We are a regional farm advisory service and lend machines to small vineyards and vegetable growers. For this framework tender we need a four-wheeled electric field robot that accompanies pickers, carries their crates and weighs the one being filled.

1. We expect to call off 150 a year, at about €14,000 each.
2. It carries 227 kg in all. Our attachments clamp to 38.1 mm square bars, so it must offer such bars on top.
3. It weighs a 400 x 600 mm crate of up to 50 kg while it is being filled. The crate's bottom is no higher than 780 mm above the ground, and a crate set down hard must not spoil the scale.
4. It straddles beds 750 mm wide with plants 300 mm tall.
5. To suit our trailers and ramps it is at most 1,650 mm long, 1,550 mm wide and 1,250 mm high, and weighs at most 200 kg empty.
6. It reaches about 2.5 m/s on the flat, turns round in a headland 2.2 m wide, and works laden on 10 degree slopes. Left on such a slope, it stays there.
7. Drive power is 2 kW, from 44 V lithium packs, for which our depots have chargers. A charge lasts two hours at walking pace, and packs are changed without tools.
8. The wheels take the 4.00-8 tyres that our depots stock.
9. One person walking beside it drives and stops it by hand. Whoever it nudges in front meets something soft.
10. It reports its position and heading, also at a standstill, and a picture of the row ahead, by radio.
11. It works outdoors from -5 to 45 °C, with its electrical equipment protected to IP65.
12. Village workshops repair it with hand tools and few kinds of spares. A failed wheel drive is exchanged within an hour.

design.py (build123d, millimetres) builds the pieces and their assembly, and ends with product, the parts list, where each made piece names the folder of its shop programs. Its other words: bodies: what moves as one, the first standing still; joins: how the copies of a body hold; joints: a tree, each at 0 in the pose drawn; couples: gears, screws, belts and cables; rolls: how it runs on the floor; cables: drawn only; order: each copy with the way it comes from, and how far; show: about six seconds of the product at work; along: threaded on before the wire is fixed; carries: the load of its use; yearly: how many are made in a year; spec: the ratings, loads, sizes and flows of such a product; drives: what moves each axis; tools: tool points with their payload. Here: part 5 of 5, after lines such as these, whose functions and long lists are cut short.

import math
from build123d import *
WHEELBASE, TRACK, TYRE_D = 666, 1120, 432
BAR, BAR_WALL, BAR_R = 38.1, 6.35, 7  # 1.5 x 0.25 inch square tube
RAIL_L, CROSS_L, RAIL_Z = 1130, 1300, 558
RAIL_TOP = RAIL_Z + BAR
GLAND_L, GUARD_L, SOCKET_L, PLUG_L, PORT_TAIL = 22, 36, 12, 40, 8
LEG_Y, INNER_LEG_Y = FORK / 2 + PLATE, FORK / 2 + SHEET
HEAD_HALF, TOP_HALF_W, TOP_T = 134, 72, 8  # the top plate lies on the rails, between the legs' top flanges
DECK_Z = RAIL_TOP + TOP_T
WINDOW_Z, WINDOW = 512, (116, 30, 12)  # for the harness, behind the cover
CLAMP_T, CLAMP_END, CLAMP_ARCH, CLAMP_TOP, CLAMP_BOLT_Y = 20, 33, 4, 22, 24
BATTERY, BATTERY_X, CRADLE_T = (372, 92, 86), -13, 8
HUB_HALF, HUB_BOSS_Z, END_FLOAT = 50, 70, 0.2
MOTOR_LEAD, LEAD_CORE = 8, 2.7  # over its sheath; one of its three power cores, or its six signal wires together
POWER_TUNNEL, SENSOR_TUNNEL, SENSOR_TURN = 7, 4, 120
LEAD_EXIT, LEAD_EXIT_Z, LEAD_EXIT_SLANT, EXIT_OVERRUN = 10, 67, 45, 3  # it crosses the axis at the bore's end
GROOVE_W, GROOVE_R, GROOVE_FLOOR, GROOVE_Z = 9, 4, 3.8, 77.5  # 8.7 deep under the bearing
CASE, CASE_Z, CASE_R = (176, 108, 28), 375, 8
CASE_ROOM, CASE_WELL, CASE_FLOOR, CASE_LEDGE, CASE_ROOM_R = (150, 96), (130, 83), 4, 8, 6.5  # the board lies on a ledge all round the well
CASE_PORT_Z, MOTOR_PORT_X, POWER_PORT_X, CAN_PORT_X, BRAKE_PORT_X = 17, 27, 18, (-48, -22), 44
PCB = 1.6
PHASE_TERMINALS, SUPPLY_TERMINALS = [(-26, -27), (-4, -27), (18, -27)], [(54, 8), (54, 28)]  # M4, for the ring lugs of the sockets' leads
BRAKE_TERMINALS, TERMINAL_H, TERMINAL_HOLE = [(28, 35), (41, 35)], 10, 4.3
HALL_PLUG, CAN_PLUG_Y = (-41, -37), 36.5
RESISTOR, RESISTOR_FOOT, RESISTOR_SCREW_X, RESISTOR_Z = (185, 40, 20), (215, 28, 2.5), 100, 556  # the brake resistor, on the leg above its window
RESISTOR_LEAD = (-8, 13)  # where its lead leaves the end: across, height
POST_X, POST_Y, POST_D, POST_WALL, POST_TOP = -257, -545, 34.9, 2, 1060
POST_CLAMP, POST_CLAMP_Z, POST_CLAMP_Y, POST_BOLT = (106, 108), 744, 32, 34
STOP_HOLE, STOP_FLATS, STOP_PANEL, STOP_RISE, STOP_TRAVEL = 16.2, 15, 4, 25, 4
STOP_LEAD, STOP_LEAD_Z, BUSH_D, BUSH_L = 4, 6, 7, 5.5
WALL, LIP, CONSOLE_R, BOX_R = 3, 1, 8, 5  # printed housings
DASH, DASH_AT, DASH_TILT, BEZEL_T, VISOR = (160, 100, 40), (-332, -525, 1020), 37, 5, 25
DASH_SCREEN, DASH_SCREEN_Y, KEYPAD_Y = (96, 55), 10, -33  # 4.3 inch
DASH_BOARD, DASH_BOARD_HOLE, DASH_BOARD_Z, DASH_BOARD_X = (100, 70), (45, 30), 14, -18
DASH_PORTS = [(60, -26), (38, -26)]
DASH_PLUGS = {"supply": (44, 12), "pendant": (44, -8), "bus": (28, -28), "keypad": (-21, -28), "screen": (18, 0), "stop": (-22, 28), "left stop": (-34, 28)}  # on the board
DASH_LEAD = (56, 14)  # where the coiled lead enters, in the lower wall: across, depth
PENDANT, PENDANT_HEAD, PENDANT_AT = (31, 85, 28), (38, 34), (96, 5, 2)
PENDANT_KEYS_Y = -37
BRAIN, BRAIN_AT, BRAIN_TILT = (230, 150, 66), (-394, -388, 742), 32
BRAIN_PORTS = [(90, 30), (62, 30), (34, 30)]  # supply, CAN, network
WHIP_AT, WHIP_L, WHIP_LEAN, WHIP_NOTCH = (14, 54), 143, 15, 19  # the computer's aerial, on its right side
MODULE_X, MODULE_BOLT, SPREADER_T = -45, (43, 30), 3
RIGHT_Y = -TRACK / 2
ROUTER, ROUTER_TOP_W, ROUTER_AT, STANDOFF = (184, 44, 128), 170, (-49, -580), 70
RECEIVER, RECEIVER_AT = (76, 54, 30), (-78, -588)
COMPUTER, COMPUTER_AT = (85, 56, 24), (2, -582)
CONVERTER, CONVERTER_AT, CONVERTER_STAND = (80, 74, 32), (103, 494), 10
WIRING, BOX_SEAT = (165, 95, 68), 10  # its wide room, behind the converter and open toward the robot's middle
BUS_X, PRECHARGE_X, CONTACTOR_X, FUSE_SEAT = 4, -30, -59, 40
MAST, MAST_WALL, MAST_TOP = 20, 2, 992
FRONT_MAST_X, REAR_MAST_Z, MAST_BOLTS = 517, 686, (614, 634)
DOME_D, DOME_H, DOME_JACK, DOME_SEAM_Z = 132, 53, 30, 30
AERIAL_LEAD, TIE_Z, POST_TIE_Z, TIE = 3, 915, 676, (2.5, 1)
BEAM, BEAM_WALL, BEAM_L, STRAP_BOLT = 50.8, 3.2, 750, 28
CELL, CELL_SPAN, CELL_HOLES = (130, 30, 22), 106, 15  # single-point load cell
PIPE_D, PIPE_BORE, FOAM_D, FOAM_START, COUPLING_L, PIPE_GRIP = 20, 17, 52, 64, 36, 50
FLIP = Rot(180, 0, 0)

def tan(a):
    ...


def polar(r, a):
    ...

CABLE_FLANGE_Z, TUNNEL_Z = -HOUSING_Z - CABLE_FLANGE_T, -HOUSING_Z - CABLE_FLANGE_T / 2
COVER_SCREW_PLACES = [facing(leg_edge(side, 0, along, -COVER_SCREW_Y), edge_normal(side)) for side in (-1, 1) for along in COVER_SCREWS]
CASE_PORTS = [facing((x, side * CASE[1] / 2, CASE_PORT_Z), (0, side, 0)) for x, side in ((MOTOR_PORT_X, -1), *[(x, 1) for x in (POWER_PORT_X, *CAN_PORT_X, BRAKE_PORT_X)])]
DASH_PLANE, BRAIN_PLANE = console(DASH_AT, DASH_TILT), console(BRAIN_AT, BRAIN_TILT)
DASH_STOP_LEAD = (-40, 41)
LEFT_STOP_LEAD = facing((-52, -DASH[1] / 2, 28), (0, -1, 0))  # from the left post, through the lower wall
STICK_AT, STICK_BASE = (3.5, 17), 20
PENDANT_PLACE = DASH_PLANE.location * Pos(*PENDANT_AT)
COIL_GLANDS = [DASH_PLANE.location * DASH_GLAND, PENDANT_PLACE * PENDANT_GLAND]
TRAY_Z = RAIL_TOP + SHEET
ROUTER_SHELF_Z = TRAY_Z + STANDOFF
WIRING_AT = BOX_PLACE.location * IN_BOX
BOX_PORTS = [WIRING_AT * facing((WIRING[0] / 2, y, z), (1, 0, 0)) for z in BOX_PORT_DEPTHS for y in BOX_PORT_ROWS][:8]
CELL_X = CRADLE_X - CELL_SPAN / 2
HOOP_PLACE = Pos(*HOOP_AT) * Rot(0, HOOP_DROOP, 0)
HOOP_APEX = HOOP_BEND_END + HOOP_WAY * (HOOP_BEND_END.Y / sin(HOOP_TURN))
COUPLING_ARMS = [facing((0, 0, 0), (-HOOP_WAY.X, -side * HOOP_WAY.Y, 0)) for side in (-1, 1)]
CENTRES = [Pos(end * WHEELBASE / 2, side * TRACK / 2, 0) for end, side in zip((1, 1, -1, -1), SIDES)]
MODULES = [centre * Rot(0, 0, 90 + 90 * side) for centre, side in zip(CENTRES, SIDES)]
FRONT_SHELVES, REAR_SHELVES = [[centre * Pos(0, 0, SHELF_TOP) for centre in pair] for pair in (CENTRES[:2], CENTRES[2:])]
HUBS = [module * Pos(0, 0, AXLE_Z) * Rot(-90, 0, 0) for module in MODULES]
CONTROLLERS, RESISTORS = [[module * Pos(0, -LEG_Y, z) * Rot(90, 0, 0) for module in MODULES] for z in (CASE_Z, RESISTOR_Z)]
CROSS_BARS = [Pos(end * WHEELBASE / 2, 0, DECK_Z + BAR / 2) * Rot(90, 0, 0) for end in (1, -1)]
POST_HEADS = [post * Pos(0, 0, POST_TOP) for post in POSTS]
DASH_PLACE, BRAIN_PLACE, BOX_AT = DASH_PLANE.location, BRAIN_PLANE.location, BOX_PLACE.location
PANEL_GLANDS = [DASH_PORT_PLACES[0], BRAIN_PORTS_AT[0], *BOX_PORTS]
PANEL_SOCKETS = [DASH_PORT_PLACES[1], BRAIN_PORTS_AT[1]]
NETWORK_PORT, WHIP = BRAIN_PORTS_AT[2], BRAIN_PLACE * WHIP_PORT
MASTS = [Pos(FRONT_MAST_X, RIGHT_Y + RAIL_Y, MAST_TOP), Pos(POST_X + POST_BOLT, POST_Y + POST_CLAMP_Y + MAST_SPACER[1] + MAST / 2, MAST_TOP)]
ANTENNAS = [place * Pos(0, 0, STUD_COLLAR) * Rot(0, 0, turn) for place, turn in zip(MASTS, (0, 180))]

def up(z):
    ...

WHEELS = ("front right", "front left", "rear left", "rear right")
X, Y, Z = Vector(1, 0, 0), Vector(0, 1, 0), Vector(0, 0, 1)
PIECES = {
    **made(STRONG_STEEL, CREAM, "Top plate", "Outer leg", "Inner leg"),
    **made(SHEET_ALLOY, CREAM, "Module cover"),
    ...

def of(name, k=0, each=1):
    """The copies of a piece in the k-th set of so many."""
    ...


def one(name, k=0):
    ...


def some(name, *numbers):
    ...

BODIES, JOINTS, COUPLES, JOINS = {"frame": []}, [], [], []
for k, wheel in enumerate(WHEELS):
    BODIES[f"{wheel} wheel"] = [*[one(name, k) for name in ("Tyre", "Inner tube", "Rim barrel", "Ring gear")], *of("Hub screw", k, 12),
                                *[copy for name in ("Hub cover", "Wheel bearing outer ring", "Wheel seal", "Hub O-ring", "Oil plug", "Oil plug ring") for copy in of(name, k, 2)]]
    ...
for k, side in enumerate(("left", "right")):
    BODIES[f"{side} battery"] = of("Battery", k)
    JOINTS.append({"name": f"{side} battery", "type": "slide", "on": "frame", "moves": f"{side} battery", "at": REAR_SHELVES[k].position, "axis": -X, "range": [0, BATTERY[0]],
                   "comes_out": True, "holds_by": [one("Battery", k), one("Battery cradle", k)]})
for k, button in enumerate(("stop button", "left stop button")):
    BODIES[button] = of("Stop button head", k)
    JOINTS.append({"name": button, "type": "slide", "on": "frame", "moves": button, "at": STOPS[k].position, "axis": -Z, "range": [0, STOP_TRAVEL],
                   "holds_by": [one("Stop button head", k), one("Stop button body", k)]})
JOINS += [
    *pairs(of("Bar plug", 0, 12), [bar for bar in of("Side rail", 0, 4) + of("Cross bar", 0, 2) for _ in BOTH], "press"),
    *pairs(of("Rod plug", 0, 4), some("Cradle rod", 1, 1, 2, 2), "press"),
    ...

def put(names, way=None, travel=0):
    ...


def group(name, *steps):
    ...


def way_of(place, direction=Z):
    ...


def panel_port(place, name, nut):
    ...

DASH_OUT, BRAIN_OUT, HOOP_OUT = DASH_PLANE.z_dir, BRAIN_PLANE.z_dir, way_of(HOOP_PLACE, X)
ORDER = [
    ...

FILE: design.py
    group("hanger", put("Hanger-1"), put(of("Deck nut", 0, 4), -Z, 5), put("@power box", -Z, 30), put(of("Power box screw", 0, 3), Z, 18)),
    group("router", put("Router shelf-1"), put("Router-1", Z, 10), put(of("Router screw", 0, 2), -Z, 15)),
    group("deck", put("Deck-1"), put("Deck grommet-1", Z, 10), put(["Satellite receiver-1", "Deck computer-1"], Z, 10), put(of("Deck screw", 0, 4), -Z, 12), put(of("Standoff", 0, 4), Z, 40),
          put(of("Standoff screw", 0, 4), -Z, 15), put("@router", Z, 10), put(of("Standoff screw", 1, 4), Z, 140)),
    put("@hanger", -Z, 200), put(of("Deck sleeve", 0, 4), Z, 45), put("@deck", Z, 20), put(of("Deck bolt", 0, 4), Z, 60),

    group("post", put("Post foot-1"), put("Post socket-1", Z, 10), put("Control post-1", Z, 60), put("Dashboard bracket-1", -X, 20)),
    put("@post", Z, 50), put(of("Post foot bolt", 0, 3), Z, 20),
    group("left post", put("Post foot-2"), put("Post socket-2", Z, 10), put("Control post-2", Z, 60)),
    put("@left post", Z, 50), put(of("Post foot bolt", 1, 3), Z, 20),
    group("computer front", put("Computer bezel-1"), put("Touch screen-1", -BRAIN_OUT, 10)),
    group("computer back", put("Computer heat sink-1"), put("Computer module-1", BRAIN_OUT, 10), put(of("Computer module screw", 0, 4), BRAIN_OUT, 35)),
    group("computer", put("Computer case-1"), *panel_port(PANEL_GLANDS[1], "Cable gland-2", 1), *panel_port(PANEL_SOCKETS[1], "CAN socket-10", 11),
          *panel_port(NETWORK_PORT, "Network socket-1", 12), *panel_port(WHIP, "Whip aerial-1", 15), put(["CAN plug-10", "Network plug-1"], way_of(NETWORK_PORT), 12),
          put("Heat sink gasket-1", -BRAIN_OUT, 10), put("@computer back", -BRAIN_OUT, 35), put(of("Heat sink screw", 0, 6), -BRAIN_OUT, 35),
          put("Computer gasket-1", BRAIN_OUT, 10), put("@computer front", BRAIN_OUT, 15), put(of("Computer screw", 0, 4), BRAIN_OUT, 20), put("Sun hood-1", BRAIN_OUT, 35),
          put(some("Hood screw", 1, 2), Y, 12), put(some("Hood screw", 3, 4), -Y, 12),
          put("Computer bracket-1", -BRAIN_OUT, 20), put(some("Console screw", 3, 4, 5, 6), -BRAIN_OUT, 15)),
    *[group(f"mast {n + 1}", put(one(tube)), put(one("Antenna stud", n), Z, 50), put(of("Stud screw", n, 2), -Y, 15), put(one("Antenna", n), Z, 26))
      for n, tube in enumerate(("Front mast", "Rear mast"))],
    put("Post clamp-1", -Y, 40), put("Post clamp-2", Y, 40), put("@computer", Y, 40), put("Mast spacer-1", Y, 40), put("@mast 2", Y, 40),
    put(of("Rear mast sleeve", 0, 2), Y, 25), put(of("Post clamp washer", 0, 4), -Y, 10),
    put(of("Bracket bolt", 0, 2) + of("Rear mast bolt", 0, 2), -Y, 145), put(of("Post clamp nut", 0, 4), Y, 20),
    *[step for n, way in enumerate((Y, -Y)) for step in (
        group(f"stop button {n + 1}", put(one("Post head lid", n)), put([one("Stop button body", n), one("Stop button head", n)], Z, 35), put(one("Stop button nut", n), -Z, 30)),
        put(one("Post head", n), Z, 25), put(one("Post head screw", n), way, 10), put(one("Stop lead bush", 2 * n), way, 8),
        put(f"@stop button {n + 1}", Z, 35), put(of("Head lid screw", n, 2), Z, 30))],
    group("dashboard front", put("Dashboard bezel-1"), put("Dashboard screen-1", -DASH_OUT, 10), put("Keypad-1", DASH_OUT, 30)),
    group("dashboard", put("Dashboard case-1"), put([*some("Console insert", 1, 2), "Stop lead bush-2"], -DASH_OUT, 10), put("Stop lead bush-4", -DASH_PLANE.y_dir, 8),
          *panel_port(PANEL_GLANDS[0], "Cable gland-1", 0), *panel_port(PANEL_SOCKETS[0], "CAN socket-9", 10), put("CAN plug-9", -DASH_OUT, 12),
          *panel_port(COIL_GLANDS[0], "Guard gland-1", 13),
          put("Dashboard board-1", DASH_OUT, 35), put(of("Dashboard board screw", 0, 4), DASH_OUT, 40),
          put("Dashboard gasket-1", DASH_OUT, 10), put("@dashboard front", DASH_OUT, 15), put(of("Dashboard screw", 0, 4), DASH_OUT, 20)),
    put("@dashboard", DASH_OUT, 80), put(some("Console screw", 1, 2), -DASH_OUT, 12),
    group("pendant", put("Pendant case-1"), put("Guard gland-2", way_of(COIL_GLANDS[1]), 12), {"put": ["Port nut-15"], "path": [way_of(COIL_GLANDS[1]) * -7, DASH_OUT * 30]},
          put("Joystick-1", DASH_OUT, 22), put("Pendant lid-1", DASH_OUT, 26), put(of("Pendant screw", 0, 2), DASH_OUT, 16), put("Pendant keys-1", DASH_OUT, 10)),
    put("@pendant", DASH_PLANE.y_dir, 130), {"put": of("Coiled lead"), "in_place": "threaded"},

    put(of("Bar plug", 0, 8)[::2], X, 18), put(of("Bar plug", 0, 8)[1::2], -X, 18), put(some("Bar plug", 9, 11), -Y, 18), put(some("Bar plug", 10, 12), Y, 18),
    group("mast foot", put("Mast foot-1"), put("Sleeve insert-1", -Y, 10), put("@mast 1", Z, 50), put(of("Front mast sleeve", 0, 2), -X, 30),
          put(of("Front mast bolt", 0, 2), X, 45), put(of("Front mast nut", 0, 2), -X, 12)),
    group("camera", put("Camera mount-1"), put("Sleeve insert-2", -Y, 10), put("Camera-1", X, 50), put(of("Camera screw", 0, 2), -X, 15)),
    put("@mast foot", X, 80), put("Sleeve screw-1", -Y, 12), put("@camera", X, 80), put("Sleeve screw-2", -Y, 12), {"put": [*of("Mast tie", 0, 2), *of("Post tie", 0, 2)], "in_place": "tied"},

    group("cradle top", put("Cradle yoke-1"), put(of("Cradle bar", 0, 2), Z, 10), put(some("Yoke sleeve", 1, 2) + of("Bar sleeve", 0, 4), Z, 35),
          put(of("Cradle bolt", 0, 4), Z, 75), put(some("Yoke sleeve", 3, 4, 5, 6), -Z, 40), put(of("Cradle nut", 0, 4), -Z, 16),
          *[put([one("Cradle corner", n), one("Mirrored cradle corner", n)], way, 50) for n, way in enumerate((X, -X))], put(of("Corner screw", 0, 4), -Z, 12),
          put(of("Cradle rod", 0, 2), Y, 580), put(some("Rod screw", 1, 2), X, 20), put(some("Rod screw", 3, 4), -X, 20),
          put(some("Rod plug", 1, 4), -Y, 12), put(some("Rod plug", 2, 3), Y, 12)),
    group("overload bar", put("Overload bar-1"), put(some("Yoke sleeve", 7, 8), Z, 30), put(some("Yoke sleeve", 9, 10), -Z, 30), put(some("Stop bolt nut", 1, 2), Z, 10),
          put(of("Bar stop bolt", 0, 2), Z, 50), put(some("Stop bolt nut", 3, 4), -Z, 15)),
    group("cell stop", put("Cell stop bolt-1"), put("Stop bolt nut-6", Z, 70)),
    group("cradle", put("Cradle beam-1"), put(of("Cell sleeve", 0, 5), -Z, 55), put("@cell stop", -Z, 75), put("Stop bolt nut-5", Z, 10),
          put("Overload spacer-1", Z, 10), put("@overload bar", Z, 10), put(of("Overload bar bolt", 0, 2), Z, 115), put(of("Overload bar nut", 0, 2), -Z, 20),
          put("Cell spacer-1", Z, 10), put("Load cell-1", Z, 10), put(of("Cell bolt", 0, 2), -Z, 75),
          put("Cell spacer-2", Z, 10), put("@cradle top", Z, 10), put(of("Yoke bolt", 0, 2), Z, 55)),
    put("@cradle", -Z, 200), put(of("Beam strap", 0, 2), Z, 10), put(of("Strap bolt", 0, 4), Z, 115), put(of("Beam sleeve", 0, 4), -Z, 70), put(of("Strap nut", 0, 4), -Z, 20),

    *[group(f"hoop half {n}", put(f"Hoop tube-{n}"), {"put": some("Hoop foam", n), "along": f"Hoop tube-{n}"}) for n in (1, 2)],
    group("hoop", put("Hoop coupling-1"), *[put(f"@hoop half {n + 1}", way_of(HOOP_PLACE * COUPLING_ARMS[n]), 50) for n in range(2)]),
    put("@hoop", HOOP_OUT, 90), put(of("Hoop screw", 0, 2), way_of(HOOP_PLACE), 16),
    # The harness is laid and landed before the power box and the modules are closed.
    put("Wiring gasket-1", Y, 10), put("Wiring cover-1", Y, 10), put(of("Wiring cover screw", 0, 4), Y, 18),
    put("Power box gasket-1", -Y, 10), put("Power box lid-1", -Y, 10), put(of("Box lid screw", 0, 4), -Y, 18),
    *[step for k, name in enumerate(WHEELS) for step in (
        put(f"@{name} cover", -way_of(MODULES[k], Y), 45),
        *[put(of("Cover screw", 2 * k + n, 2), way_of(MODULES[k] * COVER_SCREW_PLACES[2 * n]), 12) for n in range(2)])],
]


# ---------------------------------------------------------------- cables
def lead(d, *points, finish="black rubber", bend=4):
    """A cable along straight runs, with bends of so many diameters' radius where the runs are long enough."""
    points = [Vector(p) for p in points]
    runs = [b - a for a, b in zip(points, points[1:])]
    wanted = [0, *[bend * d * tan(u.get_angle(v) / 2) for u, v in zip(runs, runs[1:])], 0]
    room = [min(1, run.length / (a + b + 0.2)) for run, a, b in zip(runs, wanted, wanted[1:])]
    through = [(points[0], runs[0])]
    for k, (u, v) in enumerate(zip(runs, runs[1:])):
        u, v, corner, cut = u.normalized(), v.normalized(), points[k + 1], wanted[k + 1] * min(room[k:k + 2])
        through += [(corner - u * cut, u), (corner + (v - u).normalized() * cut * tan(u.get_angle(v) / 4), u + v), (corner + v * cut, v)]
    through.append((points[-1], runs[-1]))
    kept = [now for now, before in zip(through, [None] + through) if not before or (now[0] - before[0]).length > 0.5]
    return {"d": d, "finish": finish, "through": [["frame", point, way.normalized()] for point, way in kept]}


def within(place, *points):
    return [(place * Pos(p)).position for p in points]


def port(place, *reaches):
    """Points on the axis of a gland or socket."""
    return within(place, *[(0, 0, reach) for reach in reaches])


PORT_Y, PLUG_END, DUCT_Z, OVER_Z = -LEG_Y - CASE_PORT_Z, SOCKET_L + PLUG_L, RAIL_Z + 16, RAIL_TOP + 12
OVER_CLAMP_Z = (RAIL_Z + CLAMP_TOP + RAIL_TOP) / 2
GAP_X = WHEELBASE / 2 - HEAD_HALF - 18  # the harness leaves the duct between the rails just inside each module


def motor_lead(k):
    """From behind the bush through bore and exit of the axle, between hub and torque arm, and out by the leg's grommet."""
    run = GROOVE_Z + 1
    return lead(MOTOR_LEAD, *within(HUBS[k] * FLIP, (0, 0, HUB_HALF), (0, 0, LEAD_EXIT_Z), (11, 0, run), (34, 5, 79), (36, 28, 87), (MOTOR_PORT_X, 38, -PORT_Y)),
                *port(CONTROLLERS[k] * CASE_PORTS[0], PLUG_END), bend=2.5)


def motor_cores(k):
    """From the sheath's end to the stator's terminals: the three power cores through one tunnel, the signal wires through the other."""
    power = [[(x, y, HUB_HALF), (x, y, TUNNEL_Z - x), (-40, y, TUNNEL_Z - x)] for x, y in [polar(0.6 * LEAD_CORE, 120 * n + SENSOR_TURN + 60) for n in range(3)]]
    signals = [(*polar(r, SENSOR_TURN), z) for r, z in ((3.4, HUB_HALF), (3.4, TUNNEL_Z), (40, TUNNEL_Z))]
    return [lead(LEAD_CORE, *within(HUBS[k] * FLIP, *points), finish="grey rubber", bend=3) for points in (*power, signals)]


def resistor_lead(k):
    """Down behind the cover, to the controller's brake socket."""
    across, height = RESISTOR_LEAD
    end, turn, low = RESISTOR[0] / 2, RESISTOR_FOOT[0] / 2 + 12, WINDOW_Z - 6 - RESISTOR_Z
    return lead(6, *within(RESISTORS[k], (end, across, height), (turn, across, height), (turn, low, CASE_PORT_Z), (BRAKE_PORT_X, low, CASE_PORT_Z)), *port(CONTROLLERS[k] * CASE_PORTS[4], PLUG_END))


def from_module(k, which, reach=HEAD_HALF + 30):
    """From the power plug (1) or a CAN plug (2, 3), through the leg's window and under the outer rail toward the robot's middle."""
    x, inward = CASE_PORTS[which].position.X, (-1, 1, -1, 1)[k]
    y, z = {1: (-66, WINDOW_Z), 2: (-73, WINDOW_Z - 8), 3: (-74, WINDOW_Z + 6)}[which]
    return [*port(CONTROLLERS[k] * CASE_PORTS[which], PLUG_END), *within(MODULES[k], (x, PORT_Y, z), (x, y, z), (inward * reach, y, z))]


def flying_lead(case, socket, shift, terminal, *way):
    """One core, from the tail of a controller's socket to the ring lug on its terminal; it is long enough to be landed with the board in place."""
    start, lug = (socket * up(-PORT_TAIL)).position + X * shift, (*terminal, CASE_LEDGE + PCB + TERMINAL_H + 1.2)
    return lead(2.4, *within(case, start, *way, lug), finish="red rubber")


def into_box(n, reach):
    """Through a gland of the power box, to the step of the bus block that faces it."""
    return port(BOX_PORTS[n], reach, BUS_X + 21 - 14 * (n // 3) - WIRING[0] / 2)


def across(x, lane, side):
    """From right to left on one face of a cross bar, round the beam's strap."""
    near, wide, z = x + side * (BAR / 2 + 4), x + side * (STRAP_BOLT + 12), DECK_Z + 8 + 9 * lane
    return [(near, -410, z), (near, -110, z), (wide, -45, z), (wide, 45, z), (near, 110, z), (near, 410, z)]


def down_the_post(lane):
    x, y = POST_X - 4 + 8 * lane, POST_Y + POST_CLAMP_Y + 7
    return [(POST_X - 24, POST_Y + 6 + 7 * lane, 900), (POST_X - 22, POST_Y + 12 + 7 * lane, 860), (x, y, 815), (x, y, 675), (-GAP_X - 4, RIGHT_Y + 8 + 10 * lane, 630)]


def dash_plug(name):
    x, y = DASH_PLUGS[name]
    return [(x + DASH_BOARD_X, y, DASH_BOARD_Z + PCB + rise) for rise in (13, 5)]

def to_the_module(n):
    x, z = BRAIN_PORTS[n]
    return within(BRAIN_PLACE, (x, PORT_TAIL - BRAIN[1] / 2, z), (x, -20 + n * 8, z), (MODULE_X + 36, -20 + n * 8, 22))


def to_the_deck(x, y):
    return [(x, y, DUCT_Z), (x, y, TRAY_Z + 15)]


def to_the_hat(x):
    """To the deck computer's CAN terminal."""
    return [(x, -583, DUCT_Z + 8), (x, -528, DUCT_Z + 8), (x, -528, TRAY_Z + 31), (x, COMPUTER_AT[1] + 22, TRAY_Z + 31)]


CRADLE_END = BATTERY_X + BATTERY[0] / 2 + 26
CONVERTER_END = CONVERTER_AT[0] + CONVERTER[0] / 2
CONVERTER_LEADS = [[(CONVERTER_END, -566, 476 + 11 * n), (CONVERTER_END + 44 - 6 * n, -566, 476 + 11 * n), (CONVERTER_END + 44 - 6 * n, y, z), (100, y, z)]
                   for n, (y, z) in enumerate(((-529, DUCT_Z + 6), (-536, DUCT_Z + 2), (-541, DUCT_Z - 2), (-547, DUCT_Z - 7)))]
JACKS = [within(place, (DOME_JACK, 0, -14), (DOME_JACK, 0, -40)) for place in ANTENNAS]
FRONT_MAST_Y, REAR_MAST = MASTS[0].position.Y - (MAST + AERIAL_LEAD) / 2, MASTS[1].position - X * (MAST + AERIAL_LEAD) / 2
RECEIVER_Y, COMPUTER_Y, ROUTER_Y = RECEIVER_AT[1] + RECEIVER[1] / 2 + 9, COMPUTER_AT[1] + COMPUTER[1] / 2, ROUTER_AT[1] + ROUTER[1] / 2

# Rails
#   44 V battery plus: two packs in parallel, each with its switch and 30 A fuse, 2 x 4 mm2 in FEP to the bus block. The drives share 55 A between them.
#     The packs are charged and changed as a pair, and switched off before either is taken out.
#   44 V switched: through the contactor and a 25 A fuse to each drive board, 22 A at most, in 4 x 1.5 mm2 FEP with two contacts of the plug to a pole.
#     That is the rated torque at full speed; the peak of 45 A flows in the windings only, below half speed.
#     The precharge relay fills the boards' capacitors first, and the dashboard closes the contactor when all four report 90 % of the packs' voltage.
#   12 V: the converter, behind a 5 A fuse, gives 10 A to computer, deck computer and router, and, back through the power box, to dashboard and coils.
#   5 V: the deck computer's USB, for receiver and camera. 3.3 V: each board's own regulator.
# Drivers and inputs
#   Each motor: the three-phase bridge of its drive board, 21 A lasting and 45 A for ten seconds; 3 x 2.5 mm2 in FEP, five Hall wires and the thermistor's
#     in one lead of 8 mm, through the hollow axle. The board senses the phase currents both ways, and lowers them from 100 C in the windings.
#   Brakes: there is no mechanical one. The bridges brake into the packs up to 50.4 V, which is 4.2 V a cell. From there each board's chopper feeds its 1.2 ohm resistor:
#     150 W lasting, and 300 W for a minute (laden, down 10 degrees at full speed); after that the dashboard halves the speed.
#     A board that loses its supply or the hold line switches its resistor in by itself, on the motor's own voltage: 28 A at full speed.
#     That voltage also holds two relays open until the wheel is down to about 0.2 m/s. Then they short the windings, and the laden robot creeps
#     at about 0.1 m/s on 10 degrees; it is chocked for parking on a slope. Before each start the board tests with a short pulse that they have opened.
#     To tow it, the motor plugs are pulled.
#   Stop buttons: the two are in series, contact by contact. The dashboard reads one pair and has the bridges brake at once. The other feeds a timing relay, which a second later and without software
#     drops contactor, precharge relay and the hold line; another second later the gates' supply is gone, and resistors and relays take over.
#     The dashboard reads the contactor's auxiliary contact, and gives no new start if it has welded.
#   CAN, 250 kbit/s, with the hold line on a spare core: dashboard, rear right, deck computer, front right, front left, rear left, computer; terminated at both ends.
#   Ethernet: deck computer, router, computer.
#   Joystick, keys and display: dashboard board. Load cell and camera: deck computer. Antennas: receiver.
CABLES = [
    *[cable for k in range(4) for cable in (motor_lead(k), *motor_cores(k), resistor_lead(k))],
    lead(7, *within(REAR_SHELVES[1], (CRADLE_END, -8, 28), (CRADLE_END + 24, -8, 28)), (-95, -520, 462), *into_box(6, 62)),
    lead(7, *into_box(7, 75)[::-1], (-130, -535, 530), (-140, -542, 572), (-GAP_X, -540, OVER_Z), (-GAP_X, -450, OVER_Z), *across(-WHEELBASE / 2, 0, 1),
         (-150, 440, OVER_Z), (-85, 445, 540), (-85, 550, 474), *within(REAR_SHELVES[0], (CRADLE_END, -10, 28))),
    lead(6, *from_module(0, 1, HEAD_HALF), (175, -592, 540), (160, -591, DUCT_Z - 6), (-70, -591, DUCT_Z - 6), (-85, -580, 525), *into_box(2, 70)),
    lead(6, *from_module(1, 1), (130, 570, 540), (GAP_X - 10, 550, OVER_Z), (GAP_X, 450, OVER_Z), *across(WHEELBASE / 2, 0, -1)[::-1], (GAP_X, -450, OVER_Z), (GAP_X, -545, OVER_Z),
         (150, -575, DUCT_Z), (-95, -575, DUCT_Z), (-105, -575, 510), *into_box(1, 85)),
    lead(6, *from_module(2, 1), (-110, 590, 545), (-GAP_X + 12, 550, OVER_Z), (-GAP_X + 10, 450, OVER_Z + 8), *across(-WHEELBASE / 2, 1, 1)[::-1], (-GAP_X + 9, -450, OVER_Z + 8), (-GAP_X + 9, -550, OVER_Z),
         (-GAP_X + 9, -565, DUCT_Z), (-125, -562, 545), (-118, -545, 505), *into_box(4, 85)),
    lead(6, *from_module(3, 1), (-85, -616, 500), *into_box(0, 65)),
    lead(5, *CONVERTER_LEADS[3], (-60, -548, DUCT_Z - 7), (-85, -535, 545), *into_box(5, 60)),
    lead(5, *port(PANEL_GLANDS[0], -PORT_TAIL, 60), *down_the_post(0), (-GAP_X, -580, 575), (-110, -600, 535),
         (-90, -560, 486), *into_box(3, 75)),
    lead(5, *port(PANEL_SOCKETS[0], PLUG_END, 75), *down_the_post(1), (-GAP_X + 6, -560, 572), (-115, -585, 550), (-110, -633, 515), *from_module(3, 2)[::-1]),
    lead(5, *from_module(3, 3), (-110, -600, 545), (-70, -583, DUCT_Z + 8), *to_the_hat(-14)),
    lead(5, *to_the_hat(1)[::-1], (160, -583, DUCT_Z + 8), (GAP_X - 2, -600, 545), *from_module(0, 3, HEAD_HALF + 18)[::-1]),
    lead(5, *from_module(0, 2), (155, -600, 520), (GAP_X + 9, -572, 560), (GAP_X - 9, -545, OVER_Z), (GAP_X - 9, -450, OVER_Z), *across(WHEELBASE / 2, 1, -1),
         (GAP_X + 9, 450, OVER_Z + 8), (GAP_X + 4, 555, OVER_Z), (125, 590, 545), *from_module(1, 3)[::-1]),
    lead(5, *from_module(1, 2), (100, 580, DUCT_Z), (-90, 580, DUCT_Z), *from_module(2, 2)[::-1]),
    lead(5, *from_module(2, 3), (-118, 598, 548), (-GAP_X, 555, OVER_Z + 8), (-GAP_X, 450, OVER_Z + 16), *across(-WHEELBASE / 2, 2, 1)[:0:-1], (-300, -330, 630), (-300, -390, 590),
         (-420, -430, 590), *port(PANEL_SOCKETS[1], 95, PLUG_END)),
    lead(4, *CONVERTER_LEADS[0], (30, -521, DUCT_Z - 4), (-GAP_X + 12, -521, DUCT_Z - 4), (-GAP_X + 12, -521, OVER_Z + 12), (-GAP_X + 12, -455, OVER_Z + 16), (-300, -440, 592), (-440, -445, 592), *port(PANEL_GLANDS[1], 70), *to_the_module(0)),
    lead(3, *CONVERTER_LEADS[1], *to_the_deck(8, -538), (8, COMPUTER_Y, TRAY_Z + 15), finish="red rubber"),
    lead(3, *CONVERTER_LEADS[2], *to_the_deck(-40, -530), (-40, -502, 650), (-40, -502, 692), (-40, ROUTER_Y, 692)),
    lead(4, (COMPUTER_AT[0] + 36, -595, 615), (108, -595, 618), (100, -560, 645), (66, -540, 650), (66, -535, 692), (0, -535, 692), (0, ROUTER_Y, 692), finish="yellow rubber"),
    lead(5, (-100, ROUTER_Y, 692), (-100, -500, 692), (-130, -455, 640), (-220, -425, 590), (-420, -408, 582), *port(NETWORK_PORT, 95, PLUG_END)),
    lead(3, (RECEIVER_AT[0], RECEIVER_Y, 614), (RECEIVER_AT[0], -526, 614), (-22, -526, 622), (-22, COMPUTER_Y, 622)),
    lead(AERIAL_LEAD, *JACKS[0], (FRONT_MAST_X + 16, FRONT_MAST_Y - 2, TIE_Z + 28), (FRONT_MAST_X, FRONT_MAST_Y, TIE_Z + 12), (FRONT_MAST_X, FRONT_MAST_Y, 668), (585, -520, 625), (590, -550, DUCT_Z),
         (480, -555, OVER_CLAMP_Z), (205, -555, OVER_CLAMP_Z), (150, -555, DUCT_Z - 6), (0, -555, DUCT_Z - 6), *to_the_deck(RECEIVER_AT[0] + 20, -535), (RECEIVER_AT[0] + 20, RECEIVER_Y, TRAY_Z + 15)),
    lead(AERIAL_LEAD, *JACKS[1], (REAR_MAST.X, REAR_MAST.Y, TIE_Z + 12), (REAR_MAST.X, REAR_MAST.Y, 665), (-165, -531, 620), (RECEIVER_AT[0] - 20, -531, 614), (RECEIVER_AT[0] - 20, RECEIVER_Y, 614)),
    lead(3, (520, -609, 648), (520, -588, 648), (425, -585, 640), (490, -575, 608), (490, -566, OVER_CLAMP_Z), (205, -566, OVER_CLAMP_Z), (150, -566, DUCT_Z - 6),
         (40, -566, DUCT_Z - 6), *to_the_deck(-6, -534), (-6, COMPUTER_Y, TRAY_Z + 15), finish="white rubber"),
    lead(3, (CELL_X - CELL[0] / 2, 0, 622), (-130, 0, 622), (-140, -60, 628), (-20, -440, 615), (16, -500, 626), (16, COMPUTER_Y, 626), finish="white rubber"),
    lead(STOP_LEAD, *within(POST_HEADS[0], (0, 8, STOP_LEAD_Z), (0, 52, STOP_LEAD_Z)), *within(DASH_PLACE, (*DASH_STOP_LEAD, -30), (*DASH_STOP_LEAD, PORT_TAIL))),
    lead(STOP_LEAD, *within(POST_HEADS[1], (0, 8, STOP_LEAD_Z), (0, 41, STOP_LEAD_Z), (0, 39, -340), (0, 39, -405)), *across(-WHEELBASE / 2, 0, -1)[::-1],
         (-360, -480, 690), (-312, -482, 790), (-312, -482, 870), *port(DASH_PLACE * LEFT_STOP_LEAD, 30, -PORT_TAIL)),
    *[lead(3, *within(place, *points), finish="grey rubber") for place, points in (
        (DASH_PLACE, [(0, 0, DASH[2] - 7), dash_plug("screen")[1]]),
        (DASH_PLACE, [(*DASH_PORTS[0], PORT_TAIL), (*DASH_PORTS[0], 28), (52, 12, 29), *dash_plug("supply")]),
        (PENDANT_PLACE, [(0, PORT_TAIL - PENDANT[1], 14), (1, -74, 14), (8, -66, 18), (8, 0, 20), (8, STICK_AT[1] - STICK_BASE / 2, 20)]),
        (PENDANT_PLACE, [(0, PENDANT_KEYS_Y, PENDANT[2] + WALL), (0, PENDANT_KEYS_Y, 14), (-8, -56, 14), (-8, -66, 14), (0, PORT_TAIL - PENDANT[1], 14)]),
        (BRAIN_PLACE, [(0, 0, BRAIN[2] - 7), (0, 0, 40), (MODULE_X + 30, 0, 27)]),
        *[(case, [(MOTOR_PORT_X - 5, PORT_TAIL - CASE[1] / 2, CASE_PORT_Z + 3), (MOTOR_PORT_X - 10, -41, 24), (*HALL_PLUG, 24), (*HALL_PLUG, CASE_LEDGE + 5)]) for case in CONTROLLERS])],
    *[lead(1.2, *within(place, *points), finish="grey rubber") for place, points in (  # loose cores and ribbons
        (DASH_PLACE, [(*DASH_STOP_LEAD, PORT_TAIL), (*DASH_STOP_LEAD, 29), *dash_plug("stop")]),
        (DASH_PLACE, [*port(LEFT_STOP_LEAD, -PORT_TAIL), (-52, 16, 29), *dash_plug("left stop")]),
        (DASH_PLACE, [(-39, KEYPAD_Y, DASH[2] + BEZEL_T), (-39, KEYPAD_Y, DASH[2] - 4), *dash_plug("keypad")]),
        (DASH_PLACE, [(DASH_LEAD[0], PORT_TAIL - DASH[1] / 2, DASH_LEAD[1]), (DASH_LEAD[0], -37, DASH_LEAD[1]), (70, -32, 19), (70, -8, 22), (44, -8, 24), *dash_plug("pendant")]),
        (DASH_PLACE, [(*DASH_PORTS[1], PORT_TAIL), (*DASH_PORTS[1], 28), *dash_plug("bus")]),
        (BRAIN_PLACE, [(BRAIN[0] / 2 - PORT_TAIL, *WHIP_AT), (80, *WHIP_AT), (40, WHIP_AT[0], 24), (MODULE_X + 36, WHIP_AT[0], 22)]),
        *[(case, [(x, CASE[1] / 2 - PORT_TAIL, CASE_PORT_Z), (x, CAN_PLUG_Y, CASE_PORT_Z), (x, CAN_PLUG_Y, CASE_LEDGE + 5)]) for case in CONTROLLERS for x in CAN_PORT_X])],
    *[flying_lead(case, CASE_PORTS[0], 3 * n - 3, terminal, (MOTOR_PORT_X - 5 + 4 * n, 4 * n - 38, 20)) for case in CONTROLLERS for n, terminal in enumerate(PHASE_TERMINALS)],
    *[flying_lead(case, CASE_PORTS[1], shift, terminal, *way) for case in CONTROLLERS
      for shift, terminal, way in zip((-2, 2), SUPPLY_TERMINALS, ([(POWER_PORT_X - 2, 25, 19), (44, 25, 20), (46, 12, 20)], [(POWER_PORT_X + 2, 27.8, 20), (44, 27.8, 20.8)]))],
    *[flying_lead(case, CASE_PORTS[4], shift, terminal, (BRAKE_PORT_X + shift, 41.5, 20.8)) for case in CONTROLLERS for shift, terminal in zip((-2, 2), BRAKE_TERMINALS)],
    *[lead(3, *to_the_module(n), finish="grey rubber") for n in (1, 2)],
    *[lead(d, *within(WIRING_AT, *points), finish="red rubber") for d, points in (
        (5, [(CONTACTOR_X, 16, 54), (BUS_X - 21, 16, 54)]), (5, [(CONTACTOR_X, -16, 54), (PRECHARGE_X - 6, -22, 54), (BUS_X - 21, -24, 40)]),  # the contactor's studs
        *[(2, [(PRECHARGE_X - 4, y, 49), (CONTACTOR_X, 2 * y, 50)]) for y in (-8, 8)],  # the precharge relay, across them
        *[(2, [(PRECHARGE_X + 4, y, 47), (BUS_X - 21, y, 47)]) for y in (-8, 8)],  # its coil
        (4, [(CONTACTOR_X + 17, 24, 24), (BUS_X - 21, 24, 24)]),  # the contactor's coil and auxiliary contact
        *[(5, [(52, y, -FUSE_SEAT), (52, y, 20), (BUS_X + 21, y, 20)]) for y in (-11, 11)])],  # to the fuses and back
    *[lead(2, (x, -604, ROUTER_SHELF_Z), ((x - 45) / 2, -653, RAIL_TOP), (-48, -653, 500), (-48, -620, 492), finish="white plastic") for x in (-140, 20)],
    lead(1.5, (470, 466, 548), *within(HOOP_PLACE, (HOOP_APEX.X, 0, FOAM_D / 2)), finish="white plastic"),
]

product = {
    "name": "Amiga field robot with weighing cradle",
    "yearly": 150,
    "pieces": PIECES,
    "bodies": BODIES,
    "joins": JOINS,
    "joints": JOINTS,
    "couples": COUPLES,
    "drives": [{"joint": f"{wheel} wheel", "by": [one("Motor stator", k), one("Motor rotor", k)], "rated": 65, "peak": 140, "speed": 660, "brake": False} for k, wheel in enumerate(WHEELS)],
    "rolls": {"along": X, "wheels": [[f"{wheel} wheel", one("Tyre", k)] for k, wheel in enumerate(WHEELS)]},
    # The cross bars carry 227 kg; up to 50 kg of that may lie on the cradle.
    "tools": [{"on": one("Cross bar", k), "at": bar.position + Z * BAR / 2, "payload_kg": 227 / 2} for k, bar in enumerate(CROSS_BARS)],
    "carries": [{"on": of("Cross bar", 0, 2), "newtons": 2230}, {"on": of("Cradle bar", 0, 2), "newtons": 490}],
    "cables": CABLES,
    "order": ORDER,
    "show": [{"move": {"roll": 1400}, "seconds": 3}, {"move": {"roll": 0}, "seconds": 2.5}, {"move": {"stop button": STOP_TRAVEL}, "seconds": 0.5}],
    # Hubs, controllers, packs, consoles and power box are sealed for IP65, to be tested; the kit on the deck lies open and misses it
    "spec": {"grams": 160000, "volts": 44, "watts": 2000, "ip": 65, "use": "vehicle, outdoor", "celsius": [-5, 45],
             "loads": [{"on": "Tyre-1", "newtons": 670, "way": Y, "at": CENTRES[0].position}]},  # a laden wheel that slides sideways
}
